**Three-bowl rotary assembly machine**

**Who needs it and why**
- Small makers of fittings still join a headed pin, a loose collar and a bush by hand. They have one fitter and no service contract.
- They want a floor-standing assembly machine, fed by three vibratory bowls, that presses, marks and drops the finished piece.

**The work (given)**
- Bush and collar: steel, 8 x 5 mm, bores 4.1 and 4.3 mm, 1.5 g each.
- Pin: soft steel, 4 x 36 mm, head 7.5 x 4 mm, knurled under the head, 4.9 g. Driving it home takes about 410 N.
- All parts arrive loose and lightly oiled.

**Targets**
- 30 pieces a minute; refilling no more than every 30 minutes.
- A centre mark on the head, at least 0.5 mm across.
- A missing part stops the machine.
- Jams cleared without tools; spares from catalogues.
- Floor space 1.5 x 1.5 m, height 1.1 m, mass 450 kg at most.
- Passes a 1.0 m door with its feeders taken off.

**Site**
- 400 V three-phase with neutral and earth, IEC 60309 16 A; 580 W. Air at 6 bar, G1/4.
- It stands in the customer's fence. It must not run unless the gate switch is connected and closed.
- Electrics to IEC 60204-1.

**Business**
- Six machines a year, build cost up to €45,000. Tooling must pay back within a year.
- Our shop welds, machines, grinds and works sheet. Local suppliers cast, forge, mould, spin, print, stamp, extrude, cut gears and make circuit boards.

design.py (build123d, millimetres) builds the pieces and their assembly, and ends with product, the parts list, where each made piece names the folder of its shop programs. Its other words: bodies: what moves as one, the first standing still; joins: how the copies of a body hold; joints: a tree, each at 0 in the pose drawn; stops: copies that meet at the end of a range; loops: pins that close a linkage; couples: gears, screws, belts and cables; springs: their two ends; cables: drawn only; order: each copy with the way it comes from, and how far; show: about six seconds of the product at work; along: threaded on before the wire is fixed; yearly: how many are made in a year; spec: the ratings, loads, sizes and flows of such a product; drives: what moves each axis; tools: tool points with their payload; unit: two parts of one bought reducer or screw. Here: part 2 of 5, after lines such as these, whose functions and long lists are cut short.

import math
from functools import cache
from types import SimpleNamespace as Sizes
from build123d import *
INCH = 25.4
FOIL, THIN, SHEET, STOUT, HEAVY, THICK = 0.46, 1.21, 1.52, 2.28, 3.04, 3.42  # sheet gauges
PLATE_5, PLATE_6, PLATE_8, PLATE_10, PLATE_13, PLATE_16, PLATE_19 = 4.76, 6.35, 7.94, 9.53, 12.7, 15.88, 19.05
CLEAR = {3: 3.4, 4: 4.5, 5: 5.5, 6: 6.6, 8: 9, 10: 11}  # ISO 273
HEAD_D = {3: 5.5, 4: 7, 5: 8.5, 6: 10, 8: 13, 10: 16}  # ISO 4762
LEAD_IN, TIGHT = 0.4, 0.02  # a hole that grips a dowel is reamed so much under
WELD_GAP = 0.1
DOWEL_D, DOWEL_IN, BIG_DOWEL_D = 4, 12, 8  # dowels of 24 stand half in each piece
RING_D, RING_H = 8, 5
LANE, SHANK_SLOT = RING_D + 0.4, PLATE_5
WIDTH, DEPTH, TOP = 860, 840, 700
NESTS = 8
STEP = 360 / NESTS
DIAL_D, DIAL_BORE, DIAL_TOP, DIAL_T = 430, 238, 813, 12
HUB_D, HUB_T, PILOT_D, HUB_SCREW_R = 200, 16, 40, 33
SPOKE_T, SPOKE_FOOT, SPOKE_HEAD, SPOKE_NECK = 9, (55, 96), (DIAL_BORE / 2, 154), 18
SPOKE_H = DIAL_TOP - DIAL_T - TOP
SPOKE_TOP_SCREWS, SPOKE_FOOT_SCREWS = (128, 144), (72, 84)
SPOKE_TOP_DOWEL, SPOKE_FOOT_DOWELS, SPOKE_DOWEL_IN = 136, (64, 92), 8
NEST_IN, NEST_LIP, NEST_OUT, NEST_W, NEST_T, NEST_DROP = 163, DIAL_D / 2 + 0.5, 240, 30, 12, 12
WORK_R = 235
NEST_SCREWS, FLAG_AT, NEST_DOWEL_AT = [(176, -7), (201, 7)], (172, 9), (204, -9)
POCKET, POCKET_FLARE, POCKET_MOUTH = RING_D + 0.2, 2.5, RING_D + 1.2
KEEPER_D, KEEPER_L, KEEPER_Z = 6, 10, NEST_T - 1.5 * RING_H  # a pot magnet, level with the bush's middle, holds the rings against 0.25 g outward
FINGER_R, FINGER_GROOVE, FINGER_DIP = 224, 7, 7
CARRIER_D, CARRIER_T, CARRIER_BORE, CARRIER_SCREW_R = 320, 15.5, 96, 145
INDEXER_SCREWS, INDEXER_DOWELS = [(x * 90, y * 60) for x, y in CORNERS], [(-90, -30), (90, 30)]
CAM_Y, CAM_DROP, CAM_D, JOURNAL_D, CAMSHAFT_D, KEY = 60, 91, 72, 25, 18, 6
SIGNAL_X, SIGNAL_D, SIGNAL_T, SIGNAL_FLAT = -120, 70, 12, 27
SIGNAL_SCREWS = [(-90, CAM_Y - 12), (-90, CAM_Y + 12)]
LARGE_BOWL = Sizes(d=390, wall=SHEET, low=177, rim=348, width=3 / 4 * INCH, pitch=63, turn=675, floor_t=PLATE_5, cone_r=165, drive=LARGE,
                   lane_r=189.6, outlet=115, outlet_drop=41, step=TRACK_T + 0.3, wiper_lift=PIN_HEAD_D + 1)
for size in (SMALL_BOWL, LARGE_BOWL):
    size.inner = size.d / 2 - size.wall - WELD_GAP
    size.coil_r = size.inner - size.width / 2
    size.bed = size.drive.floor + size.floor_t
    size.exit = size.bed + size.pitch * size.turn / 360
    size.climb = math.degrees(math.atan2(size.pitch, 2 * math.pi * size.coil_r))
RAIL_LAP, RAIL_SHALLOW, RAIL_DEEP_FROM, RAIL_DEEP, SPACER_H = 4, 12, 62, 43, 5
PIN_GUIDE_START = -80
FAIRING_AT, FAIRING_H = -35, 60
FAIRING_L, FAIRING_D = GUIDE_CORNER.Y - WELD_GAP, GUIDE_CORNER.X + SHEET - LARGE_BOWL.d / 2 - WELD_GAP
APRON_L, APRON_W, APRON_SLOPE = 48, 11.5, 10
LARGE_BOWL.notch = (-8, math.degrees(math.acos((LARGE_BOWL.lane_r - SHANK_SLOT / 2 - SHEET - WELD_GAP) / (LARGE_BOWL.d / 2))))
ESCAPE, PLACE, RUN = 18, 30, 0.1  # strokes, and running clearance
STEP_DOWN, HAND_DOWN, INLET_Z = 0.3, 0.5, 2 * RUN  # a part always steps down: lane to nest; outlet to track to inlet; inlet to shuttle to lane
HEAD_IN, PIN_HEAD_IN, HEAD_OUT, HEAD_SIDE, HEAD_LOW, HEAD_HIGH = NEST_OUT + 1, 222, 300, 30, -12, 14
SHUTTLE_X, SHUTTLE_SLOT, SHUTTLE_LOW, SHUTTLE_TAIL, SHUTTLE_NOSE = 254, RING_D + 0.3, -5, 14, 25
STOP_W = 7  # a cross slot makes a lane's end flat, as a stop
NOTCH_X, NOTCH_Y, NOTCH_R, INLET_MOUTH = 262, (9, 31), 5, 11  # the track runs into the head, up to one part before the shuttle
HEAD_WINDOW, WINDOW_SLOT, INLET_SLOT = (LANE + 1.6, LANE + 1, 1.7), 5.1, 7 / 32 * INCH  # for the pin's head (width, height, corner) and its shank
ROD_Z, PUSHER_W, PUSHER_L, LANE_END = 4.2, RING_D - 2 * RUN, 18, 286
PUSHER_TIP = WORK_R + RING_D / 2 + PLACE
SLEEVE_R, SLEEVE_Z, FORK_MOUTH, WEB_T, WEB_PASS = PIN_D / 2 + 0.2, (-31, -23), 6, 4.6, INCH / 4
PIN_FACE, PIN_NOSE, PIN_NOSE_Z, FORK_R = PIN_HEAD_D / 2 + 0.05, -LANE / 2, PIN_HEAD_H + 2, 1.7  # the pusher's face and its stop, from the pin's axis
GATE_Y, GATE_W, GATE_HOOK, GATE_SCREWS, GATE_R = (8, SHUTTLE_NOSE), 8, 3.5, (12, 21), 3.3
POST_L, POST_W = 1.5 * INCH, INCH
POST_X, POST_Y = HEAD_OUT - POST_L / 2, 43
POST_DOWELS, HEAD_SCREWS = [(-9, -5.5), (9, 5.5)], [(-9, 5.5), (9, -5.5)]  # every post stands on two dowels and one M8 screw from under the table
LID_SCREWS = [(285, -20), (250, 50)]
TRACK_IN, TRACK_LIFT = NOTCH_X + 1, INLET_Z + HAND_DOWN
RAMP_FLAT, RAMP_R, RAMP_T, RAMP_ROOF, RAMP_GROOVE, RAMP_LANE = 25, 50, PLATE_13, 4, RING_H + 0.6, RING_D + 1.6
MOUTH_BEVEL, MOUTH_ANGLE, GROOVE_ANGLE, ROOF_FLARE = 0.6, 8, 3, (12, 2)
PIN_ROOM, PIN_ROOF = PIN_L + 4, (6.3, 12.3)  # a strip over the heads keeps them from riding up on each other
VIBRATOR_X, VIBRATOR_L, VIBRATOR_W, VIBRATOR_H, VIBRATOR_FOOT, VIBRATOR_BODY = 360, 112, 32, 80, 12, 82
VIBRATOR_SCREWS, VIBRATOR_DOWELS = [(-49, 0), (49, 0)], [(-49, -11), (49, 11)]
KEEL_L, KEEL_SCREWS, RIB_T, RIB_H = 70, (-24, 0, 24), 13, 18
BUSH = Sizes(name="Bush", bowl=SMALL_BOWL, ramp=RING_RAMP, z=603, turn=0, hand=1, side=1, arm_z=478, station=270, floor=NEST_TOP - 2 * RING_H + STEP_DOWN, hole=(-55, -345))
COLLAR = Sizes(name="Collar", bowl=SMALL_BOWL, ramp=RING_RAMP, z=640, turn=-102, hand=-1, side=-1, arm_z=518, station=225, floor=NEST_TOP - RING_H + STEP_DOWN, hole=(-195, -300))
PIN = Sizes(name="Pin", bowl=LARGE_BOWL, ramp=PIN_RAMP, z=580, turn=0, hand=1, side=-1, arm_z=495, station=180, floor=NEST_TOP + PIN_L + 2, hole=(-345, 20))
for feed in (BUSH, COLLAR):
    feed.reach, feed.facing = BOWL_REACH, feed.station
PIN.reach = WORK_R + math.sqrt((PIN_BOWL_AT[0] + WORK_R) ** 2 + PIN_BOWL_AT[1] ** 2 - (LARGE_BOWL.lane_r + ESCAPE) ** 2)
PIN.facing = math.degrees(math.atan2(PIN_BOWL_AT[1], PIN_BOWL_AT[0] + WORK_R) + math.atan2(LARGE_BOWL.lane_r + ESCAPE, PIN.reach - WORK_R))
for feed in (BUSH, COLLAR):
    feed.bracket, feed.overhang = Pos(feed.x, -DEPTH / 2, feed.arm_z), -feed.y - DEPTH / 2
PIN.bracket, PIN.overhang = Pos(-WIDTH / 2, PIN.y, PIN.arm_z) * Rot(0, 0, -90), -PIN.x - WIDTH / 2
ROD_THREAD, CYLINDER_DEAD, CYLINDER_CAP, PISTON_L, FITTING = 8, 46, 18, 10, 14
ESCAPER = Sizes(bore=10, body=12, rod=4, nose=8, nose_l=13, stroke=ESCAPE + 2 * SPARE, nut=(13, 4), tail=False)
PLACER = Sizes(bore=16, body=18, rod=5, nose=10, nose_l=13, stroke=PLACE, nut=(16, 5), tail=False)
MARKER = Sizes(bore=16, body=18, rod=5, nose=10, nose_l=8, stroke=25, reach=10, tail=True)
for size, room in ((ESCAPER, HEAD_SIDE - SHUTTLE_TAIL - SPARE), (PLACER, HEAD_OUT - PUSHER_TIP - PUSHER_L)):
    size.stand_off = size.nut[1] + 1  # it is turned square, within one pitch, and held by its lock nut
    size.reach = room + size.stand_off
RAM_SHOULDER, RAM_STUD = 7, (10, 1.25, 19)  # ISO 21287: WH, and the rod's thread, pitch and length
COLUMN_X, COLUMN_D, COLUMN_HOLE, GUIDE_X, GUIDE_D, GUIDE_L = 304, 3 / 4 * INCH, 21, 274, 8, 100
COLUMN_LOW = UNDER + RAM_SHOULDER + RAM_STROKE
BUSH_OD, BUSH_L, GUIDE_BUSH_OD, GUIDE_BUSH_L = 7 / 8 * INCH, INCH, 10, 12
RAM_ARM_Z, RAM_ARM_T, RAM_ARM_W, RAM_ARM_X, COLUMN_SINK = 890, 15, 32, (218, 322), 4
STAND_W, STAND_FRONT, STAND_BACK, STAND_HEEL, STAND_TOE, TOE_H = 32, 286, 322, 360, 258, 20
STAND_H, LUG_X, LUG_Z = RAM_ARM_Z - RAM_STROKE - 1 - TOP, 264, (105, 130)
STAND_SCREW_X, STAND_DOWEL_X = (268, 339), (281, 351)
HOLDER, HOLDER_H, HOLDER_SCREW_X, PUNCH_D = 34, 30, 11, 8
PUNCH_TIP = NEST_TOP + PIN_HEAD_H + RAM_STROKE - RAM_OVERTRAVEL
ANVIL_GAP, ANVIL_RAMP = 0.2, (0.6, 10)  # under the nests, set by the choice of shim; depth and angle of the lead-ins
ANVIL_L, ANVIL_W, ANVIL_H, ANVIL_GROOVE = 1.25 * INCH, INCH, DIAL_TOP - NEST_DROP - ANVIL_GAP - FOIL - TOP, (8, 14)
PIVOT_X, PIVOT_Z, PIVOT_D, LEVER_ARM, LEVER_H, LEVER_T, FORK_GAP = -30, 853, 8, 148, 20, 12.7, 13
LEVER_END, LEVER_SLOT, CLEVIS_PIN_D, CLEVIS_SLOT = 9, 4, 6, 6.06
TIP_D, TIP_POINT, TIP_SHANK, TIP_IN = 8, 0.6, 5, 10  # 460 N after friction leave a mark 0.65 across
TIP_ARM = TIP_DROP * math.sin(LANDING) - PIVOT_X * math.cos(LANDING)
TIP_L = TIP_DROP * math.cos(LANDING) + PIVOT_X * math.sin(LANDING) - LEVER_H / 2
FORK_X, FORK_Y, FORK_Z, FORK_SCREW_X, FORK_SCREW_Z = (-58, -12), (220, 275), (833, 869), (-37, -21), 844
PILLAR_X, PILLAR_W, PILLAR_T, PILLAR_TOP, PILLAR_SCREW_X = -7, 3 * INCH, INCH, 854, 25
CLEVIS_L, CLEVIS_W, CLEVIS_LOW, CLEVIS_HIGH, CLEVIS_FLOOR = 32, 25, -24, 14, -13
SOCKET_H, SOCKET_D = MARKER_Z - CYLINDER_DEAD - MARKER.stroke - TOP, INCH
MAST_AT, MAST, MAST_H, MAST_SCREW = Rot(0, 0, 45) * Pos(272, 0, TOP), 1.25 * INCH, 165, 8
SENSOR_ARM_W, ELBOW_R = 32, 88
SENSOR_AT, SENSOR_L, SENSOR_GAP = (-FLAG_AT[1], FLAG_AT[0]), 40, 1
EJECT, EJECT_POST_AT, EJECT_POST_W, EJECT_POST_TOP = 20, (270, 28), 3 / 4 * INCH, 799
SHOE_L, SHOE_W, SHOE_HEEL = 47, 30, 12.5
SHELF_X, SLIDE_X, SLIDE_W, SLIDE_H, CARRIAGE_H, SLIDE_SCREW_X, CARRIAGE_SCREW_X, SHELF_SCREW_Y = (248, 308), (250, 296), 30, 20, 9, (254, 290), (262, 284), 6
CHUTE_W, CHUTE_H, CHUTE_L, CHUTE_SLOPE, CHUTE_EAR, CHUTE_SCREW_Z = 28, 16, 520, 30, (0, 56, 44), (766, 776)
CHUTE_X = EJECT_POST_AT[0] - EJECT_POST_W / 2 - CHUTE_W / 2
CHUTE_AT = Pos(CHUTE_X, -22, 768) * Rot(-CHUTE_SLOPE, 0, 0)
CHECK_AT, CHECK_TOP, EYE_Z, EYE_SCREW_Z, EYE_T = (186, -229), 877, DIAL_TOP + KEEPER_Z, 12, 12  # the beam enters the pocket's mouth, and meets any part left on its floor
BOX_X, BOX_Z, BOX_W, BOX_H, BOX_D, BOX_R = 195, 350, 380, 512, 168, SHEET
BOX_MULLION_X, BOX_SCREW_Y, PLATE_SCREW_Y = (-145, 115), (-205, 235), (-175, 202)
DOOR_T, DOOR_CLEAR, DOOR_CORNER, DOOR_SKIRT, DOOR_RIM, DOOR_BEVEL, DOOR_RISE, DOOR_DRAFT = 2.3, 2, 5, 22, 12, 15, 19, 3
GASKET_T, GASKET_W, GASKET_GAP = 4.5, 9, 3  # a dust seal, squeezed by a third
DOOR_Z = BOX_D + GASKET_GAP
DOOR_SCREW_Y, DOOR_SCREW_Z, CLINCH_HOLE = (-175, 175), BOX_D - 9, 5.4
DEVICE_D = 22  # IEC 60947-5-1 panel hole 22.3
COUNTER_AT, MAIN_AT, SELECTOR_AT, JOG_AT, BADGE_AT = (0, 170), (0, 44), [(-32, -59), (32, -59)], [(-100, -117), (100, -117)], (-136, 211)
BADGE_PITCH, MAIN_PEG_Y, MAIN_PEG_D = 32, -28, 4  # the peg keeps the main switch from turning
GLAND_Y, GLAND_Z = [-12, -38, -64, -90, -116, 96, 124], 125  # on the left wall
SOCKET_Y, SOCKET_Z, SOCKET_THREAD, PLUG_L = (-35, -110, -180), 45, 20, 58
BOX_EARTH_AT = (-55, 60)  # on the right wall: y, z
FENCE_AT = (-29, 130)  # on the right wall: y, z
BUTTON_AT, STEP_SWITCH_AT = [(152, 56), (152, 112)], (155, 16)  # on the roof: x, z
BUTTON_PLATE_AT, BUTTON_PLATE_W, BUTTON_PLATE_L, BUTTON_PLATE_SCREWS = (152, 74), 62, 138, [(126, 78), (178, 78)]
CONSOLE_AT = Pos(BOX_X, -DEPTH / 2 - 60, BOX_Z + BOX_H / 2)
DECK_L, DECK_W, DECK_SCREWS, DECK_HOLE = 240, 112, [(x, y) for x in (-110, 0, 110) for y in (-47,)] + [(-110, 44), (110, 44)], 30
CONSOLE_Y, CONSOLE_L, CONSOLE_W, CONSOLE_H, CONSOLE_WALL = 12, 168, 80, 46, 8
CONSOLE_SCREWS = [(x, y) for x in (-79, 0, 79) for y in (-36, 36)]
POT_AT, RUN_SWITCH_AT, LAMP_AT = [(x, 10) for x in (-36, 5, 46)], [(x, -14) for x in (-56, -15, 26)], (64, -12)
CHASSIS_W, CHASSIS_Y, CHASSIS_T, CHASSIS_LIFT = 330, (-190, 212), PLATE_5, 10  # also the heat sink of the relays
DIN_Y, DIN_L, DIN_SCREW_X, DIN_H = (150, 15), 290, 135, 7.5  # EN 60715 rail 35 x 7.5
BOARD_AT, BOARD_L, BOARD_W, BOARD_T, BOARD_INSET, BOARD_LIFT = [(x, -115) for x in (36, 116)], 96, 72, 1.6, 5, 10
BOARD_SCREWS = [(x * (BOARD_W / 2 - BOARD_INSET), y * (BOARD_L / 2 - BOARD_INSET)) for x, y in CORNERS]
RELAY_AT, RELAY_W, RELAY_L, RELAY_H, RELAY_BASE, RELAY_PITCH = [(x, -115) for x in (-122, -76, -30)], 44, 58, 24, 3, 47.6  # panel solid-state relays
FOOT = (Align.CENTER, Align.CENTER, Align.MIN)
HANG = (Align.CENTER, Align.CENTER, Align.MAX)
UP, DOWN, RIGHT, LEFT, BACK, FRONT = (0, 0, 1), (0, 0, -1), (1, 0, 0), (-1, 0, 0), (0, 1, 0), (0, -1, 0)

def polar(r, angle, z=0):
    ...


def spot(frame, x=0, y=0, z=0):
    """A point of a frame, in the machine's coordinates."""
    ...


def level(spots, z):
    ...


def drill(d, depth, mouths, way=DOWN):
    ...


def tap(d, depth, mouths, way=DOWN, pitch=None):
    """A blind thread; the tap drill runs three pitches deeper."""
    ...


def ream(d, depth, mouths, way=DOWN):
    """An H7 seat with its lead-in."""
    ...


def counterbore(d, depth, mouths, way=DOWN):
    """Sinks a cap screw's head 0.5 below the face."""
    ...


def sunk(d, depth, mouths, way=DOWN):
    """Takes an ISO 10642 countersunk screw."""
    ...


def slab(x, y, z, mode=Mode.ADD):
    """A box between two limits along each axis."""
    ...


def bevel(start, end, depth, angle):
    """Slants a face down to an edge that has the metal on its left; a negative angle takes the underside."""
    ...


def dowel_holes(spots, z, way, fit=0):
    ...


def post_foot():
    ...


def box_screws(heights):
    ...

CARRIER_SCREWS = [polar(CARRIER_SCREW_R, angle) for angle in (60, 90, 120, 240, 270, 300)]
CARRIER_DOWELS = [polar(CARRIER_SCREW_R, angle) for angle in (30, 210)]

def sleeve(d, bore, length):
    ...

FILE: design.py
def make_pin_rail():
    """Drawn on its side, y upward from its running edge."""
    with BuildPart() as rail:
        with BuildSketch():
            Polygon((-RAIL_LAP, 0), (-RAIL_LAP, -RAIL_SHALLOW), (RAIL_DEEP_FROM, -RAIL_SHALLOW), (RAIL_DEEP_FROM, -RAIL_DEEP), (LARGE_BOWL.outlet, -RAIL_DEEP), (LARGE_BOWL.outlet, 0), align=None)
        extrude(amount=SHEET)
    return rail.part


def make_rail_spacer():
    with BuildPart() as spacer:
        slab((RAIL_DEEP_FROM, LARGE_BOWL.outlet), (-RAIL_DEEP, SPACER_H - RAIL_DEEP), (0, SHANK_SLOT))
    return spacer.part


def make_pin_fairing():
    """A folded pocket on the bowl's outside; it ties the guide's tail to the wall."""
    corner = (Align.MIN, Align.MIN)
    with BuildPart() as fairing:
        with BuildSketch(Plane.XZ):
            RectangleRounded(2 * FAIRING_L, 2 * FAIRING_D, 2 * SHEET, align=corner)
            with Locations((SHEET, SHEET)):
                RectangleRounded(2 * FAIRING_L, 2 * FAIRING_D, SHEET, align=corner, mode=Mode.SUBTRACT)
            Rectangle(FAIRING_L, FAIRING_D, align=corner, mode=Mode.INTERSECT)
        extrude(amount=FAIRING_H, dir=BACK)
    return fairing.part


def make_pin_apron():
    """Slopes from the spiral's inner edge to the slot, and rolls the pins into it."""
    with BuildPart() as apron:
        slab((-APRON_W, 0), (WELD_GAP, APRON_L), (-SHEET, 0))
    return apron.part


def make_pin_guide():
    """Goes on from the wall's inside at a tangent, and closes its notch from end to end."""
    size = LARGE_BOWL
    with BuildPart() as guide:
        slab((PIN_GUIDE_START, size.outlet), (size.step - size.outlet_drop, size.rim - size.exit + size.step), (0, STOUT))
    return guide.part


# ---- Tracks from the bowls down to the heads; drawn on their side, x as on the head and y upward for the bush, downward for collar and pin ----
def ramp_height(feed, x):
    run = (x - HEAD_OUT - RAMP_FLAT) / (feed.ramp_end - HEAD_OUT - 2 * RAMP_FLAT)
    return feed.rise * min(max(run, 0), 1)


def ramp_band(feed, low, high):
    """The band between two heights over the track's running line."""
    half = math.tan(math.atan2(feed.rise, feed.ramp_end - HEAD_OUT - 2 * RAMP_FLAT) / 2)
    with BuildSketch(mode=Mode.PRIVATE) as band:
        with BuildLine():
            for lift in (low, high):
                bends = [(HEAD_OUT + RAMP_FLAT - lift * half, lift), (feed.ramp_end - RAMP_FLAT - lift * half, feed.rise + lift)]
                FilletPolyline(*[(x, feed.side * y) for x, y in ((TRACK_IN, lift), *bends, (feed.ramp_end, feed.rise + lift))], radius=RAMP_R)
            for x, y in ((TRACK_IN, 0), (feed.ramp_end, feed.rise)):
                Line((x, feed.side * (y + low)), (x, feed.side * (y + high)))
        make_face()
    return band.sketch


def ramp_holes(feed, z):
    """Places of the screws that hold a track together, of those of the pins' roof and of the keel, and of the track-full sensor."""
    at = lambda share, lift: (x := HEAD_OUT + share * (feed.ramp_end - HEAD_OUT), feed.side * (ramp_height(feed, x) + lift), z)
    return Sizes(screws=[at(share, feed.ramp.band) for share in (0.03, 0.45, 0.82)], roof=[at(share, sum(PIN_ROOF) / 2) for share in (0.03, 0.7)],
                 keel=[(VIBRATOR_X + x, feed.side * (feed.keel + RIB_H / 2), z) for x in KEEL_SCREWS], eye=[at(0.6, feed.ramp.eye)])


def keeled_band(feed, high):
    """The band, and the keel that stands on the vibrator's ledge."""
    band, ends = ramp_band(feed, -feed.ramp.under, high), (VIBRATOR_X - KEEL_L / 2, VIBRATOR_X + KEEL_L / 2)
    corners = [(x, feed.keel) for x in ends] + [(x, ramp_height(feed, x) - feed.ramp.under / 2) for x in reversed(ends)]
    with BuildSketch(mode=Mode.PRIVATE) as outline:
        add(band)
        Polygon(*[(x, feed.side * y) for x, y in corners[::feed.side]], align=None)
    extrude(outline.sketch, amount=feed.ramp.keel_t, dir=UP)


def ring_groove(feed):
    """Its roof opens toward the bowl."""
    band, (length, lift), top = ramp_band(feed, 0, RAMP_GROOVE), ROOF_FLARE, feed.rise + RAMP_GROOVE
    corners = [(feed.ramp_end - length, top), (feed.ramp_end, top), (feed.ramp_end, top + lift)]
    with BuildSketch(mode=Mode.PRIVATE) as groove:
        add(band)
        Polygon(*[(x, feed.side * y) for x, y in corners[::feed.side]], align=None)
    return groove.sketch


def mouth_bevel(feed, z, sign, heights=(-60, 20), angle=MOUTH_ANGLE):
    """Widens a track's mouth, on a face that looks up (sign 1) or down (-1)."""
    low, high = sorted(feed.side * (feed.rise + lift) for lift in heights)
    return (feed.ramp_end, low, z), (feed.ramp_end, high, z), MOUTH_BEVEL, sign * angle


def ring_track(feed):
    """A covered groove, milled from the side that faces the pusher."""
    holes, groove = ramp_holes(feed, RAMP_T), ring_groove(feed)
    with BuildPart() as track:
        keeled_band(feed, RAMP_GROOVE + RAMP_ROOF)
        extrude(Pos(0, 0, RAMP_T) * groove, amount=RAMP_LANE, dir=DOWN, mode=Mode.SUBTRACT)
        bevel(*mouth_bevel(feed, RAMP_T - RAMP_LANE, 1, (0, RAMP_GROOVE), GROOVE_ANGLE))
        drill(3, RAMP_T, holes.screws)
        drill(CLEAR[5], RAMP_T, holes.keel)
        drill(4, RAMP_T - RAMP_LANE, level(holes.eye, 0), UP)
    return track.part


def make_bush_track():
    return ring_track(BUSH)


def make_collar_track():
    return ring_track(COLLAR)


def ramp_plate(feed, high, thickness, mouth=None, eye=False):
    band, holes = ramp_band(feed, -feed.ramp.under, high), ramp_holes(feed, thickness)
    with BuildPart() as plate:
        extrude(band, amount=thickness, dir=UP)
        drill(CLEAR[3], thickness, holes.screws)
        if eye:
            drill(CLEAR[4], thickness, holes.eye)
        if mouth:
            bevel(*mouth)
    return plate.part


def make_bush_track_cover():
    return ramp_plate(BUSH, RAMP_GROOVE + RAMP_ROOF, THIN, mouth_bevel(BUSH, 0, -1))


def make_collar_track_cover():
    return ramp_plate(COLLAR, RAMP_GROOVE + RAMP_ROOF, THIN, mouth_bevel(COLLAR, 0, -1))


def make_pin_track_keel():
    holes = ramp_holes(PIN, PLATE_5)
    with BuildPart() as keel:
        keeled_band(PIN, PIN_ROOF[1])
        for d, spots in ((3, holes.screws), (CLEAR[3], holes.roof), (CLEAR[5], holes.keel), (4, holes.eye)):
            drill(d, PLATE_5, spots)
    return keel.part


def make_pin_track_back():
    return ramp_plate(PIN, 0, HEAVY, mouth_bevel(PIN, HEAVY, 1), eye=True)


def make_pin_track_spacer():
    return ramp_plate(PIN, -PIN_ROOM, SHANK_SLOT)


def make_pin_track_front():
    return ramp_plate(PIN, 0, HEAVY, mouth_bevel(PIN, 0, -1))


def make_pin_track_roof():
    band = ramp_band(PIN, *PIN_ROOF)
    with BuildPart() as roof:
        extrude(band, amount=PLATE_10, dir=UP)
        drill(3, PLATE_10, ramp_holes(PIN, PLATE_10).roof)
    return roof.part


def make_vibrator_shim():
    return flat_plate(VIBRATOR_L, VIBRATOR_W, FOIL, 1, (CLEAR[6], VIBRATOR_SCREWS), (CLEAR[4], VIBRATOR_DOWELS))


# ---- Feed heads ----
def head_limits(feed):
    return (PIN_HEAD_IN if feed is PIN else HEAD_IN, HEAD_OUT), (-feed.side * HEAD_SIDE, feed.side * (POST_Y + POST_W / 2))


def lane(width, start, end, z, top=HEAD_HIGH):
    """A round-ended slot between two heights."""
    (x0, y0), (x1, y1) = start, end
    with BuildSketch(Plane.XY.offset(z), mode=Mode.PRIVATE) as slot:
        with Locations(((x0 + x1) / 2, (y0 + y1) / 2)):
            SlotCenterToCenter(math.dist(start, end), width, rotation=90 * (x0 == x1))
    extrude(slot.sketch, amount=top - z, mode=Mode.SUBTRACT)


def head_lanes(feed):
    """(width, start, end, floor) of each lane that opens upward."""
    tail, nose = (feed.side * y for y in (STOP_W / 2 - SHUTTLE_TAIL, ESCAPE + SHUTTLE_NOSE - STOP_W / 2))
    across = lambda y: (STOP_W, (SHUTTLE_X - SHUTTLE_SLOT / 2, y), (SHUTTLE_X + SHUTTLE_SLOT / 2, y), SHUTTLE_LOW)
    lanes = {"the push lane": (LANE, (WORK_R, 0), (LANE_END, 0), 0),
             "the shuttle's slot": (SHUTTLE_SLOT, (SHUTTLE_X, tail + feed.side), (SHUTTLE_X, nose - feed.side), SHUTTLE_LOW),
             "the tail's stop": across(tail), "the nose's stop": across(nose)}
    if feed is PIN:
        x = WORK_R + PIN_NOSE + STOP_W / 2
        lanes["the pusher's stop"] = (STOP_W, (x, -LANE / 2), (x, LANE / 2), PIN_NOSE_Z - 0.5)
    return lanes


def shank_slots():
    """(width, start, end) of the slots through the floor of the pins' head."""
    inlet = PIN.side * ESCAPE
    return {"the shank's way in": (INLET_SLOT, (NOTCH_X + 4, inlet), (SHUTTLE_X + 1, inlet)),
            "slot for shank and gate": (SHANK_SLOT, (SHUTTLE_X, inlet + PIN.side * (GATE_Y[1] + 0.5)), (SHUTTLE_X, 0)),
            "slot for shank and pusher": (SHANK_SLOT, (LANE_END + 1.5, 0), (WORK_R, 0)),
            "the fork's way in": (WEB_PASS, (SHUTTLE_X, -LANE / 2), (SHUTTLE_X, LANE / 2))}


def head_notch(feed):
    with BuildSketch(mode=Mode.PRIVATE) as notch:
        with Locations((NOTCH_X, feed.side * sum(NOTCH_Y) / 2)):
            RectangleRounded(HEAD_OUT + 8 - NOTCH_X, NOTCH_Y[1] - NOTCH_Y[0], NOTCH_R, align=(Align.MIN, Align.CENTER))
    return notch.sketch


def head_inlet(feed):
    """It narrows from the track's lane to the shuttle's notch."""
    wall = [(SHUTTLE_X - 3, LANE / 2), (SHUTTLE_X + SHUTTLE_SLOT / 2, LANE / 2), (NOTCH_X, INLET_MOUTH / 2), (NOTCH_X + 8, INLET_MOUTH / 2)]
    with BuildSketch(mode=Mode.PRIVATE) as inlet:
        Polygon(*[(x, feed.side * ESCAPE + side * y) for side in (-1, 1) for x, y in wall[::-side]], align=None)
    return inlet.sketch


def on_post(feed, spots, z):
    return [(POST_X + x, feed.side * POST_Y + y, z) for x, y in spots]


def lid_screws(feed, z):
    return [(x, feed.side * y, z) for x, y in LID_SCREWS]


def feed_head(feed):
    notch, inlet, high = head_notch(feed), head_inlet(feed), HEAD_HIGH - HEAD_LOW
    with BuildPart() as head:
        slab(*head_limits(feed), (HEAD_LOW, HEAD_HIGH))
        fillet(head.edges().filter_by(Axis.Z), 2)
        extrude(Pos(0, 0, HEAD_LOW) * notch, amount=high, dir=UP, mode=Mode.SUBTRACT)
        extrude(Pos(0, 0, INLET_Z) * inlet, amount=high, dir=UP, mode=Mode.SUBTRACT)
        for slot in head_lanes(feed).values():
            lane(*slot)
        if feed is PIN:
            drill(LANE, -HEAD_LOW, [(WORK_R, 0, 0)])
            for slot in shank_slots().values():
                lane(*slot, HEAD_LOW, INLET_Z)
        counterbore(5, high, on_post(feed, HEAD_SCREWS, HEAD_HIGH))
        dowel_holes(on_post(feed, POST_DOWELS, 0), HEAD_LOW, UP)
        tap(4, 9, lid_screws(feed, HEAD_HIGH))
        tap(PLACER.nose, 10, [(HEAD_OUT, 0, ROD_Z)], LEFT, pitch=1)
        tap(ESCAPER.nose, HEAD_SIDE - SHUTTLE_TAIL - 2, [(SHUTTLE_X, -feed.side * HEAD_SIDE, ROD_Z)], (0, feed.side, 0), pitch=1)
    return head.part


def make_bush_head():
    return feed_head(BUSH)


def make_collar_head():
    return feed_head(COLLAR)


def make_pin_head():
    return feed_head(PIN)


def make_head_lid():
    """Comes off by hand to clear a jam, and holds the sensor that looks into the nest. Collar and pin have it face down."""
    with BuildPart() as lid:
        slab((PIN_HEAD_IN, HEAD_OUT), head_limits(BUSH)[1], (0, PLATE_5))
        fillet(lid.edges().filter_by(Axis.Z), 2)
        drill(CLEAR[4], PLATE_5, lid_screws(BUSH, PLATE_5))
        drill(8, PLATE_5, [(WORK_R, 0, PLATE_5)])
    return lid.part


def make_head_shim():
    """Its choice sets the step from lane to nest."""
    return flat_plate(POST_L, POST_W, FOIL, 1, (CLEAR[5], HEAD_SCREWS), (CLEAR[4], POST_DOWELS))


SHUTTLE_T = SHUTTLE_SLOT - RUN


def make_ring_shuttle():
    """Carries one part from the inlet to the push lane, and shuts the inlet behind it. Drawn on its side, y upward."""
    with BuildPart() as shuttle:
        slab((-SHUTTLE_TAIL, SHUTTLE_NOSE), (SHUTTLE_LOW, HEAD_HIGH - RUN), (-SHUTTLE_T / 2, SHUTTLE_T / 2))
        slab((-LANE / 2, LANE / 2), (RUN, HEAD_HIGH), (-SHUTTLE_T, SHUTTLE_T), Mode.SUBTRACT)
        drill(ESCAPER.rod, SHUTTLE_TAIL, [(-SHUTTLE_TAIL, ROD_Z, 0)], RIGHT)
    return shuttle.part


def pin_shuttle_outline():
    with BuildSketch(mode=Mode.PRIVATE) as outline:
        Polygon((-SHUTTLE_TAIL, SHUTTLE_LOW), (GATE_Y[0], SHUTTLE_LOW), (GATE_Y[0], SLEEVE_Z[0]), (GATE_Y[1], SLEEVE_Z[0]), (GATE_Y[1], HEAD_HIGH - RUN), (-SHUTTLE_TAIL, HEAD_HIGH - RUN), align=None)
        fillet([v for v in outline.vertices() if (v.X, v.Y) == (GATE_Y[0], SHUTTLE_LOW)], GATE_R)
    return outline.sketch


def make_pin_shuttle():
    """Its leg goes down through the head's floor, and carries the gate. Drawn on its side, y upward."""
    outline = pin_shuttle_outline()
    with BuildPart() as shuttle:
        extrude(outline, amount=SHUTTLE_T / 2, both=True)
        for side in (-1, 1):
            slab((0, GATE_Y[1]), (SLEEVE_Z[0], SHUTTLE_LOW), (side * WEB_T / 2, side * SHUTTLE_T), Mode.SUBTRACT)
        with BuildSketch() as window:
            with Locations((0, RUN)):
                RectangleRounded(*HEAD_WINDOW, align=(Align.CENTER, Align.MIN))
            Rectangle(WINDOW_SLOT, -2 * SHUTTLE_LOW)
        extrude(amount=SHUTTLE_T, both=True, mode=Mode.SUBTRACT)
        drill(ESCAPER.rod, SHUTTLE_TAIL, [(-SHUTTLE_TAIL, ROD_Z, 0)], RIGHT)
        sunk(3, WEB_T, [(x, sum(SLEEVE_Z) / 2, -WEB_T / 2) for x in GATE_SCREWS], UP)
    return shuttle.part


def make_pin_gate():
    """Drawn about the pin's axis, as it stands when it closes the fork."""
    leg, back, (near, far), thick = SHUTTLE_X - WEB_T / 2 - WORK_R, -SLEEVE_R - GATE_W, GATE_Y, SLEEVE_Z[1] - SLEEVE_Z[0]
    with BuildPart() as gate:
        with BuildSketch() as outline:
            Polygon((back, -far), (leg, -far), (leg, -near), (-SLEEVE_R, -near), (-SLEEVE_R, GATE_HOOK), (back, GATE_HOOK), align=None)
            fillet([v for v in outline.vertices() if v.X == back or (v.X, v.Y) == (-SLEEVE_R, -near)], GATE_R)
        extrude(amount=thick)
        tap(3, 9, [(leg, -y, thick / 2) for y in GATE_SCREWS], LEFT)
    return gate.part


def make_pusher():
    """Bronze, so that the nests' magnets don't make it draw a ring back."""
    with BuildPart() as pusher:
        Cylinder(PUSHER_W / 2, PUSHER_L, align=FOOT)
        chamfer(pusher.edges().filter_by(GeomType.CIRCLE), 0.3)
        tap(PLACER.rod, ROD_THREAD + 2, [(0, 0, 0)], UP)
    return pusher.part


PIN_PUSHER_BACK, FORK_TIP = PUSHER_TIP + PUSHER_L - PIN.place - WORK_R, RUN - SLEEVE_R


def pin_pusher_outline():
    top = ROD_Z + PUSHER_W / 2
    with BuildSketch(mode=Mode.PRIVATE) as outline:
        Polygon((FORK_TIP, SLEEVE_Z[0]), (PIN_FACE + 5, SLEEVE_Z[0]), (PIN_PUSHER_BACK, HEAD_LOW - 2), (PIN_PUSHER_BACK, top), (PIN_NOSE, top), (PIN_NOSE, PIN_NOSE_Z),
                (PIN_FACE, PIN_NOSE_Z), (PIN_FACE, SLEEVE_Z[1]), (FORK_TIP, SLEEVE_Z[1]), align=None)
        fillet([v for v in outline.vertices() if v.X == PIN_FACE], FORK_R)
    return outline.sketch


def fork_notch():
    """Seen from above; it runs on past the fork's tips."""
    flare = (FORK_MOUTH / 2 - SLEEVE_R) / -FORK_TIP
    ends = [(FORK_TIP - 4, side * (FORK_MOUTH / 2 + 4 * flare)) for side in (1, -1)]
    with BuildSketch(Plane.XZ, mode=Mode.PRIVATE) as notch:
        with BuildLine():
            ThreePointArc((0, -SLEEVE_R), (SLEEVE_R, 0), (0, SLEEVE_R))
            Polyline((0, SLEEVE_R), *ends, (0, -SLEEVE_R))
        make_face()
    return notch.sketch


def make_pin_pusher():
    """Pushes the pin upright, by head and shank, until its nose meets the lane's end. Drawn on its side about the pin's axis, y upward."""
    outline, notch = pin_pusher_outline(), fork_notch()
    with BuildPart() as pusher:
        extrude(outline, amount=PUSHER_W / 2, both=True)
        for side in (-1, 1):
            for x, low in ((PIN_FACE, SLEEVE_Z[0]), (FORK_TIP, SLEEVE_Z[1])):
                slab((x, PIN_PUSHER_BACK), (low, ROD_Z - PUSHER_W / 2), (side * WEB_T / 2, side * PUSHER_W), Mode.SUBTRACT)
        extrude(notch, amount=SLEEVE_Z[0], dir=BACK, mode=Mode.SUBTRACT)
        tap(PLACER.rod, ROD_THREAD + 2, [(PIN_PUSHER_BACK, ROD_Z, 0)], LEFT)
    return pusher.part


def head_post(feed):
    height = feed.floor + HEAD_LOW - FOIL - TOP
    with BuildPart() as post:
        Box(POST_L, POST_W, height, align=FOOT)
        post_foot()
        tap(5, 13, level(HEAD_SCREWS, height))
        dowel_holes(POST_DOWELS, height, DOWN, TIGHT)
    return post.part


def make_bush_post():
    return head_post(BUSH)


def make_collar_post():
    return head_post(COLLAR)


def make_pin_post():
    return head_post(PIN)


# ---- Dial ----
STATIONS = [Rot(0, 0, k * STEP) for k in range(NESTS)]
HUB_SCREWS, HUB_DOWEL = [polar(HUB_SCREW_R, angle) for angle in range(0, 360, 90)], polar(HUB_SCREW_R, 45)


def all_round(spots, z):
    return [spot(station, x, y, z) for station in STATIONS for x, y in spots]


def make_carrier_plate():
    with BuildPart() as plate:
        with BuildSketch():
            Circle(CARRIER_D / 2)
            Circle(CARRIER_BORE / 2, mode=Mode.SUBTRACT)
        extrude(amount=CARRIER_T)
        drill(CLEAR[8], CARRIER_T, level(CARRIER_SCREWS, CARRIER_T))
        sunk(8, CARRIER_T, level(INDEXER_SCREWS, CARRIER_T))
        ream(BIG_DOWEL_D, CARRIER_T, level(CARRIER_DOWELS, CARRIER_T))
        ream(BIG_DOWEL_D, CARRIER_T, level(INDEXER_DOWELS, 0), UP)
    return plate.part


def make_hub():
    with BuildPart() as hub:
        Cylinder(HUB_D / 2, HUB_T, align=FOOT)
        ream(PILOT_D, HUB_T, [(0, 0, 0)], UP)
        ream(6, HUB_T, [HUB_DOWEL], UP)
        drill(CLEAR[8], HUB_T, level(HUB_SCREWS, HUB_T))
        counterbore(5, HUB_T, all_round([(r, 0) for r in SPOKE_FOOT_SCREWS], 0), UP)
        ream(DOWEL_D - TIGHT, SPOKE_DOWEL_IN + 1, all_round([(r, 0) for r in SPOKE_FOOT_DOWELS], HUB_T))
    return hub.part


def make_spoke():
    """Drawn on its side, y upward."""
    with BuildPart() as spoke:
        with BuildSketch():
            Polygon((SPOKE_FOOT[0], 0), (SPOKE_FOOT[1], 0), (SPOKE_HEAD[1], SPOKE_H - SPOKE_NECK), (SPOKE_HEAD[1], SPOKE_H), (SPOKE_HEAD[0], SPOKE_H), align=None)
        extrude(amount=SPOKE_T / 2, both=True)
        tap(5, 12, [(r, SPOKE_H, 0) for r in SPOKE_TOP_SCREWS], FRONT)
        tap(5, 12, [(r, 0, 0) for r in SPOKE_FOOT_SCREWS], BACK)
        ream(DOWEL_D, SPOKE_DOWEL_IN + 1, [(r, 0, 0) for r in SPOKE_FOOT_DOWELS], BACK)
        ream(DOWEL_D - TIGHT, SPOKE_DOWEL_IN + 3, [(SPOKE_TOP_DOWEL, SPOKE_H, 0)], FRONT)
    return spoke.part


def make_dial_ring():
    with BuildPart() as ring:
        with BuildSketch():
            Circle(DIAL_D / 2)
            Circle(DIAL_BORE / 2, mode=Mode.SUBTRACT)
        extrude(amount=DIAL_T)
        sunk(5, DIAL_T, all_round([(r, 0) for r in SPOKE_TOP_SCREWS], DIAL_T))
        drill(5, DIAL_T, all_round(NEST_SCREWS, DIAL_T))
        ream(6 - TIGHT, DIAL_T, all_round([FLAG_AT, NEST_DOWEL_AT], DIAL_T))
        ream(DOWEL_D, SPOKE_DOWEL_IN - 1, all_round([(SPOKE_TOP_DOWEL, 0)], 0), UP)
    return ring.part


def nest_lanes():
    """The ejector finger's two grooves, and the slot for the pin's shank."""
    floor = NEST_T - FINGER_DIP - 1
    return [(FINGER_GROOVE, (FINGER_R, -NEST_W), (FINGER_R, NEST_W), floor), (SHANK_SLOT, (FINGER_R, 0), (WORK_R, 0), floor), (SHANK_SLOT, (WORK_R, 0), (NEST_OUT + LANE, 0), -NEST_DROP)]


def nest_pocket():
    """For bush and collar; its mouth is flared."""
    wall = [(WORK_R, POCKET / 2), (NEST_OUT - POCKET_FLARE, POCKET / 2), (NEST_OUT, POCKET_MOUTH / 2), (NEST_OUT + LANE, POCKET_MOUTH / 2)]
    with BuildSketch(mode=Mode.PRIVATE) as pocket:
        with BuildLine():
            ThreePointArc((WORK_R, -POCKET / 2), (WORK_R - POCKET / 2, 0), wall[0])
            Polyline(*wall, *[(x, -y) for x, y in reversed(wall)])
        make_face()
    return Pos(0, 0, NEST_T - 2 * RING_H) * pocket.sketch


def make_nest():
    pocket = nest_pocket()
    with BuildPart() as nest:
        slab((NEST_IN, NEST_OUT), (-NEST_W / 2, NEST_W / 2), (0, NEST_T))
        slab((NEST_LIP, NEST_OUT), (-NEST_W / 2, NEST_W / 2), (-NEST_DROP, 0))
        extrude(pocket, amount=NEST_T, dir=UP, mode=Mode.SUBTRACT)
        for slot in nest_lanes():
            lane(*slot)
        counterbore(5, NEST_T, level(NEST_SCREWS, NEST_T))
        ream(6, NEST_T, level([FLAG_AT, NEST_DOWEL_AT], NEST_T))
        drill(KEEPER_D + 0.1, KEEPER_L + 1.6, [(WORK_R, NEST_W / 2, KEEPER_Z)], FRONT)
    return nest.part


def make_signal_cam():
    """Its flat tells the sensor that the indexer is in its dwell."""
    with BuildPart() as cam:
        Cylinder(SIGNAL_D / 2, SIGNAL_T, align=FOOT)
        slab((SIGNAL_FLAT, SIGNAL_D), (-SIGNAL_D, SIGNAL_D), (0, SIGNAL_T), Mode.SUBTRACT)
        ream(CAMSHAFT_D, SIGNAL_T, [(0, 0, SIGNAL_T)])
        drill(6, SIGNAL_FLAT, [(SIGNAL_FLAT, 0, SIGNAL_T / 2)], LEFT)
    return cam.part


def make_signal_bracket():
    with BuildPart() as bracket:
        slab((SIGNAL_X - 12, SIGNAL_SCREWS[0][0] + 10), (CAM_Y - 22, CAM_Y + 22), (0, PLATE_6))
        fillet(bracket.edges().filter_by(Axis.Z), 4)
        drill(CLEAR[6], PLATE_6, level(SIGNAL_SCREWS, PLATE_6))
        drill(8.2, PLATE_6, [(SIGNAL_X, CAM_Y, PLATE_6)])
    return bracket.part


# ---- Joining ram ----
def make_ram_stand():
    """Drawn on its side, y upward."""
    with BuildPart() as stand:
        with BuildSketch() as outline:
            Polygon((STAND_TOE, 0), (STAND_HEEL, 0), (STAND_HEEL, TOE_H), (STAND_BACK, STAND_H), (STAND_FRONT, STAND_H), (STAND_FRONT, LUG_Z[1]), (LUG_X, LUG_Z[1]),
                    (LUG_X, LUG_Z[0]), (STAND_FRONT, LUG_Z[0]), (STAND_FRONT, TOE_H), (STAND_TOE, TOE_H), align=None)
            fillet([v for v in outline.vertices() if v.X == STAND_FRONT and v.Y < STAND_H], 6.6)
        extrude(amount=STAND_W / 2, both=True)
        ream(BUSH_OD, STAND_H, [(COLUMN_X, STAND_H, 0)], FRONT)
        ream(GUIDE_BUSH_OD, LUG_Z[1] - LUG_Z[0], [(GUIDE_X, LUG_Z[1], 0)], FRONT)
        drill(8, TOE_H, [(STAND_SCREW_X[0], 0, 0)], BACK)
        tap(8, 19, [(STAND_SCREW_X[1], 0, 0)], BACK)
        dowel_holes([(x, 0) for x in STAND_DOWEL_X], 0, BACK)
    return stand.part


def make_column():
    length = RAM_ARM_Z + COLUMN_SINK - COLUMN_LOW
    with BuildPart() as column:
        Cylinder(COLUMN_D / 2, length, align=FOOT)
        chamfer(column.edges().filter_by(GeomType.CIRCLE), 0.8)
        tap(8, 20, [(0, 0, length)])
        tap(RAM_STUD[0], RAM_STUD[2] + 3, [(0, 0, 0)], UP, pitch=RAM_STUD[1])
    return column.part


def make_ram_arm():
    with BuildPart() as arm:
        slab(RAM_ARM_X, (-RAM_ARM_W / 2, RAM_ARM_W / 2), (0, RAM_ARM_T))
        fillet(arm.edges().filter_by(Axis.Z), 2)
        drill(COLUMN_D + 0.05, COLUMN_SINK, [(COLUMN_X, 0, 0)], UP)
        sunk(8, RAM_ARM_T, [(COLUMN_X, 0, RAM_ARM_T)])
        counterbore(5, RAM_ARM_T, [(WORK_R + x, 0, RAM_ARM_T) for x in (-HOLDER_SCREW_X, HOLDER_SCREW_X)])
        ream(GUIDE_D - TIGHT, RAM_ARM_T, [(GUIDE_X, 0, 0)], UP)
    return arm.part


def make_punch_holder():
    with BuildPart() as holder:
        Box(HOLDER, RAM_ARM_W, HOLDER_H, align=FOOT)
        fillet(holder.edges().filter_by(Axis.Z), 4)
        ream(PUNCH_D, HOLDER_H, [(0, 0, 0)], UP)
        tap(5, 13, [(x, 0, HOLDER_H) for x in (-HOLDER_SCREW_X, HOLDER_SCREW_X)])
    return holder.part


def make_punch():
    """Pressed through the holder; its back bears on the arm."""
    with BuildPart() as punch:
        Cylinder((PUNCH_D + TIGHT) / 2, RAM_ARM_Z - PUNCH_TIP, align=FOOT)
        chamfer(punch.edges().filter_by(GeomType.CIRCLE), 0.5)
    return punch.part


def anvil_ramps():
    return [((side * ANVIL_L, side * ANVIL_W / 2, ANVIL_H), (-side * ANVIL_L, side * ANVIL_W / 2, ANVIL_H), *ANVIL_RAMP) for side in (-1, 1)]


def make_anvil():
    with BuildPart() as anvil:
        Box(ANVIL_L, ANVIL_W, ANVIL_H, align=FOOT)
        slab((-ANVIL_GROOVE[0] / 2, ANVIL_GROOVE[0] / 2), (-ANVIL_W, ANVIL_W), (ANVIL_H - ANVIL_GROOVE[1], ANVIL_H), Mode.SUBTRACT)
        for ramp in anvil_ramps():
            bevel(*ramp)
        post_foot()
    return anvil.part


def make_anvil_shim():
    return flat_plate(ANVIL_L, ANVIL_W, FOIL, 1, (CLEAR[8], [(0, 0)]), (CLEAR[4], POST_DOWELS))


# ---- Marking lever ----
def make_lever_pillar():
    with BuildPart() as pillar:
        Box(PILLAR_W, PILLAR_T, PILLAR_TOP - TOP, align=FOOT)
        tap(6, 14, [(x, 0, 0) for x in (-PILLAR_SCREW_X, PILLAR_SCREW_X)], UP)
        dowel_holes(POST_DOWELS, 0, UP)
        drill(CLEAR[6], PILLAR_T, [(x - PILLAR_X, PILLAR_T / 2, FORK_SCREW_Z - TOP) for x in FORK_SCREW_X], FRONT)
    return pillar.part

def make_lever_fork():
    """Drawn about the pivot."""
    x, y, z = [v - PIVOT_X for v in FORK_X], [v - WORK_R for v in FORK_Y], [v - PIVOT_Z for v in FORK_Z]
    with BuildPart() as fork:
        slab(x, y, z)
        with BuildSketch():
            SlotCenterPoint((x[1], 0), (-LEVER_H / 2 - 2, 0), FORK_GAP)
        extrude(amount=FORK_Z[1] - FORK_Z[0], both=True, mode=Mode.SUBTRACT)
        ream(PIVOT_D - TIGHT, y[1] - y[0], [(0, y[0], 0)], BACK)  # right through, so that the pin can be driven out
        tap(6, 12, [(v - PIVOT_X, y[1], FORK_SCREW_Z - PIVOT_Z) for v in FORK_SCREW_X], FRONT)
    return fork.part


def make_lever():
    """Drawn on its side about the pivot, y upward."""
    with BuildPart() as lever:
        with BuildSketch():
            with Locations((-LEVER_H / 2, 0)):
                RectangleRounded(LEVER_H / 2 + LEVER_ARM + LEVER_END + LEVER_SLOT, LEVER_H, 6, align=(Align.MIN, Align.CENTER))
            with Locations((LEVER_ARM, 0)):
                SlotCenterToCenter(LEVER_SLOT, CLEVIS_SLOT, mode=Mode.SUBTRACT)
        extrude(amount=LEVER_T / 2, both=True)
        ream(GUIDE_BUSH_OD, LEVER_T, [(0, 0, LEVER_T / 2)])
        ream(TIP_SHANK, LEVER_H, [(TIP_ARM, -LEVER_H / 2, 0)], BACK)
    return lever.part


def make_marking_tip():
    with BuildPart() as tip:
        with BuildSketch(Plane.XZ):
            shank = (TIP_SHANK + TIGHT) / 2
            Polygon((0, -TIP_L), (TIP_POINT / 2, -TIP_L), (TIP_D / 2, (TIP_D - TIP_POINT) / 2 - TIP_L), (TIP_D / 2, 0), (shank, 0), (shank, TIP_IN - 0.5), (shank - 0.5, TIP_IN), (0, TIP_IN), align=None)
        revolve()
    return tip.part


def make_clevis():
    with BuildPart() as clevis:
        slab((-CLEVIS_L / 2, CLEVIS_L / 2), (-CLEVIS_W / 2, CLEVIS_W / 2), (CLEVIS_LOW, CLEVIS_HIGH))
        slab((-CLEVIS_L, CLEVIS_L), (-FORK_GAP / 2, FORK_GAP / 2), (CLEVIS_FLOOR, CLEVIS_HIGH), Mode.SUBTRACT)
        ream(CLEVIS_PIN_D - TIGHT, CLEVIS_W, [(0, -CLEVIS_W / 2, 0)], BACK)
        drill(MARKER.rod, CLEVIS_FLOOR - CLEVIS_LOW, [(0, 0, CLEVIS_LOW)], UP)
    return clevis.part


def make_cylinder_socket():
    with BuildPart() as socket:
        Cylinder(SOCKET_D / 2 - 0.7, SOCKET_H, align=FOOT)
        chamfer(socket.edges().filter_by(GeomType.CIRCLE), 0.5)
        tap(MARKER.nose, MARKER.nose_l + 2, [(0, 0, SOCKET_H)], pitch=1)
        tap(6, 13, [(0, 0, 0)], UP)
    return socket.part


# ---- Sensor arm, ejector and check post ----
MAST_SCREWS = [(-MAST_SCREW, 0), (MAST_SCREW, 0)]


def make_mast():
    with BuildPart() as mast:
        Box(MAST, MAST, MAST_H, align=FOOT)
        post_foot()
        tap(5, 13, level(MAST_SCREWS, MAST_H))
    return mast.part


def make_sensor_arm():
    """Drawn about the dial's axis."""
    elbow, tip = polar(ELBOW_R, 45), Vector(*SENSOR_AT)
    out = (tip - elbow).normalized()
    across, half = Vector(out.Y, -out.X), SENSOR_ARM_W / 2
    with BuildPart() as arm:
        with BuildSketch():
            with Locations((elbow + spot(MAST_AT, MAST / 2, 0, -TOP)) / 2):
                RectangleRounded(MAST_AT.position.X * math.sqrt(2) + MAST / 2 - ELBOW_R, SENSOR_ARM_W, 2, rotation=45)
            with Locations(elbow):
                Circle(half + 1)
            Polygon(elbow + across * half, tip + across * 9, tip - across * 9, elbow - across * half, align=None)
            with Locations(tip):
                Circle(10)
        extrude(amount=PLATE_10)
        drill(CLEAR[5], PLATE_10, level([spot(MAST_AT, *at) for at in MAST_SCREWS], PLATE_10))
        drill(8.2, PLATE_10, level([SENSOR_AT], PLATE_10))
    return arm.part


def make_post_shoe():
    with BuildPart() as shoe:
        slab((-SHOE_W / 2, SHOE_W / 2), (SHOE_HEEL - SHOE_L, SHOE_HEEL), (0, PLATE_5))
        fillet(shoe.edges().filter_by(Axis.Z), 2)
        drill(CLEAR[8], PLATE_5, [(0, 0, PLATE_5)])
        drill(CLEAR[4], PLATE_5, level(POST_DOWELS, PLATE_5))
    return shoe.part


def make_ejector_post():
    low = TOP + PLATE_5
    with BuildPart() as post:
        Box(INCH, EJECT_POST_W, EJECT_POST_TOP - low, align=FOOT)
        post_foot()
        tap(4, 9, [(x, 0, EJECT_POST_TOP - low) for x in (-SHELF_SCREW_Y, SHELF_SCREW_Y)])
        tap(4, 9, [(0, EJECT_POST_W / 2, z - low) for z in CHUTE_SCREW_Z], FRONT)
    return post.part


def make_ejector_shelf():
    with BuildPart() as shelf:
        slab(SHELF_X, (-SLIDE_W / 2, SLIDE_W / 2), (0, PLATE_5))
        fillet(shelf.edges().filter_by(Axis.Z), 2)
        sunk(4, PLATE_5, [(EJECT_POST_AT[0], y, PLATE_5) for y in (-SHELF_SCREW_Y, SHELF_SCREW_Y)])
        drill(CLEAR[4], PLATE_5, [(x, 0, PLATE_5) for x in SLIDE_SCREW_X])
    return shelf.part


def make_finger_arm():
    y, half = EJECT_POST_AT[1], SLIDE_W / 2 - 3
    with BuildPart() as arm:
        with BuildSketch() as outline:
            Polygon((FINGER_R - 6, -6), (FINGER_R + 8, -6), (SLIDE_X[0], y - half), (SLIDE_X[1], y - half), (SLIDE_X[1], y + half), (SLIDE_X[0], y + half), (FINGER_R - 6, 8), align=None)
            fillet(outline.vertices(), 3)
        extrude(amount=PLATE_5)
        drill(CLEAR[4], PLATE_5, [(x, y, PLATE_5) for x in CARRIAGE_SCREW_X])
        ream(4 - TIGHT, PLATE_5, [(FINGER_R, 0, PLATE_5)])
    return arm.part


def chute_holes():
    """In the ear, as (along the chute, above its floor)."""
    return [tuple(spot(CHUTE_AT.inverse(), CHUTE_X, EJECT_POST_AT[1], z))[1:] for z in CHUTE_SCREW_Z]


def make_chute():
    """Its ear stops the piece that the finger throws out, and is screwed to the ejector's post."""
    with BuildPart() as chute:
        slab((-CHUTE_W / 2, CHUTE_W / 2), (0, CHUTE_L), (0, CHUTE_H))
        fillet(chute.edges().filter_by(Axis.Y).group_by(Axis.Z)[0], 2 * THIN)
        with BuildSketch(Plane.XZ):
            with Locations((0, THIN + CHUTE_H)):
                RectangleRounded(CHUTE_W - 2 * THIN, 2 * CHUTE_H, THIN)
        extrude(amount=-CHUTE_L, mode=Mode.SUBTRACT)
        slab((CHUTE_W / 2 - THIN, CHUTE_W / 2), CHUTE_EAR[:2], (CHUTE_H, CHUTE_EAR[2]))
        drill(CLEAR[4], THIN, [(CHUTE_W / 2, y, z) for y, z in chute_holes()], LEFT)
    return chute.part


def make_check_post():
    low = TOP + PLATE_5
    with BuildPart() as post:
        Box(INCH, INCH, CHECK_TOP - low, align=FOOT)
        post_foot()
        tap(3, 10, [(0, INCH / 2, EYE_Z + z - low) for z in (-EYE_SCREW_Z, EYE_SCREW_Z)], FRONT)
    return post.part


# ---- Control box ----
BUTTON_HOLES = [(DEVICE_D + 0.3, BUTTON_AT), (6.3, [STEP_SWITCH_AT]), (CLEAR[3], BUTTON_PLATE_SCREWS)]


def box_holes():
    """(diameter, places) in each face: the back as (x, y), the side walls as (y, z) and the roof as (x, z)."""
    clinch = (CLINCH_HOLE, [(y, DOOR_SCREW_Z) for y in DOOR_SCREW_Y])
    on_roof = lambda spots: [(x, -DEPTH / 2 - CONSOLE_AT.position.Y - y) for x, y in spots]
    return {"back": [(CLEAR[8], box_screws(BOX_SCREW_Y)), (CLEAR[5], box_screws(PLATE_SCREW_Y))],
            "left": [clinch, (16.3, [(y, GLAND_Z) for y in GLAND_Y]), (SOCKET_THREAD + 0.3, [(y, SOCKET_Z) for y in SOCKET_Y])],
            "right": [clinch, (CLEAR[4], [BOX_EARTH_AT]), (SOCKET_THREAD + 0.3, [FENCE_AT])],
            "roof": [*BUTTON_HOLES, (CLEAR[4], on_roof(DECK_SCREWS)), (DECK_HOLE + 4, on_roof([(0, CONSOLE_Y)]))]}


def make_control_box():
    """A tray of four flanges. Its corners are welded shut, but drawn as folded."""
    bend, holes = BOX_R + SHEET, box_holes()
    with BuildPart() as box:
        for plane, span, length in ((Plane.XZ, BOX_W, BOX_H), (Plane.YZ, BOX_H, BOX_W)):
            with BuildSketch(plane):
                RectangleRounded(span, 2 * BOX_D, bend, align=(Align.CENTER, Align.MIN))
                with Locations((0, SHEET)):
                    RectangleRounded(span - 2 * SHEET, 2 * BOX_D, BOX_R, align=(Align.CENTER, Align.MIN), mode=Mode.SUBTRACT)
                Rectangle(span, BOX_D, align=(Align.CENTER, Align.MIN), mode=Mode.INTERSECT)
            extrude(amount=length / 2 - bend, both=True)
            with BuildSketch(plane):
                with Locations(*[(side * (span - SHEET) / 2, bend + SHEET) for side in (-1, 1)]):
                    Rectangle(SHEET, BOX_D - bend - SHEET, align=(Align.CENTER, Align.MIN))
            extrude(amount=length / 2 - SHEET - 2 * WELD_GAP, both=True)
        for d, spots in holes["back"]:
            drill(d, SHEET, level(spots, SHEET))
        for name, side in (("left", -1), ("right", 1)):
            for d, spots in holes[name]:
                drill(d, SHEET, [(side * BOX_W / 2, y, z) for y, z in spots], (-side, 0, 0))
        for d, spots in holes["roof"]:
            drill(d, SHEET, [(x, BOX_H / 2, z) for x, z in spots], FRONT)
    return box.part


def door_form(skin, skirt=DOOR_SKIRT):
    """The door's outside (skin: its thickness) or its inside (skin: 0); z = 0 bears on the gasket."""
    w, h, r = BOX_W + 2 * (DOOR_CLEAR + skin), BOX_H + 2 * (DOOR_CLEAR + skin), DOOR_CORNER + skin
    inset = DOOR_RIM + skin * (1 - math.tan(math.atan2(DOOR_RISE, DOOR_BEVEL) / 2))
    with BuildPart(mode=Mode.PRIVATE) as form:
        with BuildSketch(Plane.XY.offset(skin)):
            RectangleRounded(w, h, r)
        extrude(amount=-skirt - skin, taper=-DOOR_DRAFT)
        for rise, more in ((0, 0), (DOOR_RISE, DOOR_BEVEL)):
            with BuildSketch(Plane.XY.offset(skin + rise)):
                RectangleRounded(w - 2 * (inset + more), h - 2 * (inset + more), 4 + skin)
        loft()
        fillet(form.faces().filter_by(Plane.XY).sort_by(Axis.Z)[1].outer_wire().edges(), 1 + skin)
        fillet(form.faces().sort_by(Axis.Z)[-1].edges(), 1 + skin)
    return form.part


BADGE_SCREWS = [(BADGE_AT[0] + side * BADGE_PITCH / 2, BADGE_AT[1]) for side in (-1, 1)]
DOOR_HOLES = [(DEVICE_D + 0.5, [COUNTER_AT, MAIN_AT, *SELECTOR_AT]), (6.3, JOG_AT), (CLEAR[3], BADGE_SCREWS), (MAIN_PEG_D + 0.1, [(MAIN_AT[0], MAIN_AT[1] + MAIN_PEG_Y)])]


def make_door():
    outside, inside = door_form(DOOR_T), door_form(0)
    with BuildPart() as door:
        add(outside)
        add(inside, mode=Mode.SUBTRACT)
        for d, spots in DOOR_HOLES:
            drill(d, DOOR_T, level(spots, DOOR_RISE + DOOR_T))
        for side in (-1, 1):
            drill(6.2, 7, [(side * (BOX_W / 2 + 7), y, DOOR_SCREW_Z - DOOR_Z) for y in DOOR_SCREW_Y], (-side, 0, 0))
    return door.part


def make_gasket():
    with BuildPart() as gasket:
        with BuildSketch():
            RectangleRounded(BOX_W + 2, BOX_H + 2, DOOR_CORNER - 1)
            RectangleRounded(BOX_W + 2 - 2 * GASKET_W, BOX_H + 2 - 2 * GASKET_W, 3, mode=Mode.SUBTRACT)
        extrude(amount=GASKET_T)
    return gasket.part


def flat_plate(length, width, thickness, corner, *holes):
    with BuildPart() as plate:
        with BuildSketch():
            RectangleRounded(length, width, corner)
        extrude(amount=thickness)
        for d, spots in holes:
            drill(d, thickness, level(spots, thickness))
    return plate.part


def make_badge():
    return flat_plate(BADGE_PITCH + 10, 16, THIN, 2, (CLEAR[3], [(-BADGE_PITCH / 2, 0), (BADGE_PITCH / 2, 0)]))


def make_switch_plate():
    return flat_plate(14, 26, FOIL, 1, (6.3, [(0, 0)]))


def make_button_plate():
    x0, z0 = BUTTON_PLATE_AT
    return flat_plate(BUTTON_PLATE_W, BUTTON_PLATE_L, THIN, 2, *[(d, [(x - x0, z0 - z) for x, z in spots]) for d, spots in BUTTON_HOLES])


DIN_SCREWS = [(x, y) for y in DIN_Y for x in (-DIN_SCREW_X, DIN_SCREW_X)]
BOARD_POSTS = [(x + dx, y + dy) for x, y in BOARD_AT for dx, dy in BOARD_SCREWS]
RELAY_SCREWS = [(x, y + side * RELAY_PITCH / 2) for x, y in RELAY_AT for side in (-1, 1)]
EARTH_AT = (-135, -55)


def make_chassis():
    with BuildPart() as chassis:
        slab((-CHASSIS_W / 2, CHASSIS_W / 2), CHASSIS_Y, (0, CHASSIS_T))
        fillet(chassis.edges().filter_by(Axis.Z), 5)
        drill(CLEAR[5], CHASSIS_T, level(box_screws(PLATE_SCREW_Y), CHASSIS_T))
        drill(4, CHASSIS_T, level(DIN_SCREWS + RELAY_SCREWS + [EARTH_AT], CHASSIS_T))
        drill(3, CHASSIS_T, level(BOARD_POSTS, CHASSIS_T))
    return chassis.part


def make_chassis_spacer():
    return sleeve(12, CLEAR[5], CHASSIS_LIFT)


def make_mains_board():
    """The mains side of the bowls' phase-angle controller."""
    return flat_plate(BOARD_W, BOARD_L, BOARD_T, 2, (3.2, BOARD_SCREWS))


def make_timer_board():
    """Sets the firing angles of all three bowls."""
    return flat_plate(BOARD_W, BOARD_L, BOARD_T, 2, (3.2, BOARD_SCREWS))


def make_console_deck():
    with BuildPart() as deck:
        with BuildSketch():
            RectangleRounded(DECK_L, DECK_W, 2)
            with Locations((0, CONSOLE_Y)):
                Circle(DECK_HOLE / 2, mode=Mode.SUBTRACT)
        extrude(amount=HEAVY)
        drill(CLEAR[4], HEAVY, level(DECK_SCREWS, HEAVY))
        sunk(3, HEAVY, [(x, y + CONSOLE_Y, 0) for x, y in CONSOLE_SCREWS if x], UP)
    return deck.part


def make_console():
    with BuildPart() as console:
        with BuildSketch():
            RectangleRounded(CONSOLE_L, CONSOLE_W, 3)
            RectangleRounded(CONSOLE_L - 2 * CONSOLE_WALL, CONSOLE_W - 2 * CONSOLE_WALL, 10, mode=Mode.SUBTRACT)
        extrude(amount=CONSOLE_H)
        tap(3, 8, level(CONSOLE_SCREWS, CONSOLE_H))
        tap(3, 8, [(x, y, 0) for x, y in CONSOLE_SCREWS if x], UP)
    return console.part


def make_console_lid():
    return flat_plate(CONSOLE_L, CONSOLE_W, STOUT, 3, (CLEAR[3], CONSOLE_SCREWS), (7.3, POT_AT), (6.3, RUN_SWITCH_AT), (12.3, [LAMP_AT]))


# ---- Standard parts ----
def hexagon(flats, z):
    with BuildSketch(Plane.XY.offset(z[0]), mode=Mode.PRIVATE) as outline:
        RegularPolygon(flats / 2, 6, major_radius=False)
    return extrude(outline.sketch, amount=z[1] - z[0], mode=Mode.PRIVATE)


@cache
def cap_screw(d, length):
    with BuildPart() as screw:
        Cylinder(HEAD_D[d] / 2, d, align=FOOT)
        Cylinder(d / 2, length, align=HANG)
        add(hexagon(0.8 * d, (0.45 * d, d)), mode=Mode.SUBTRACT)
    return screw.part


@cache
def pan_screw(d, length):
    head, high = {3: (5.6, 2.4), 4: (8, 3.1), 5: (9.5, 3.7)}[d]
    with BuildPart() as screw:
        Cylinder(head / 2, high, align=FOOT)
        fillet(screw.edges().sort_by(Axis.Z)[-1], high / 2)
        Cylinder(d / 2, length, align=HANG)
        for x, y in ((d / 2, d / 10), (d / 10, d / 2)):
            slab((-x, x), (-y, y), (high / 2, high), Mode.SUBTRACT)
    return screw.part


@cache
def sunk_screw(d, length):
    with BuildPart() as screw:
        Cone(d / 2, 1.12 * d, 0.62 * d, align=HANG)
        Cylinder(d / 2, length, align=HANG)
        add(hexagon(0.6 * d, (-0.4 * d, 0)), mode=Mode.SUBTRACT)
    return screw.part


@cache
def nut(d, flats, high):
    with BuildPart() as part:
        add(hexagon(flats, (0, high)))
        drill(d, high, [(0, 0, high)])
    return part.part
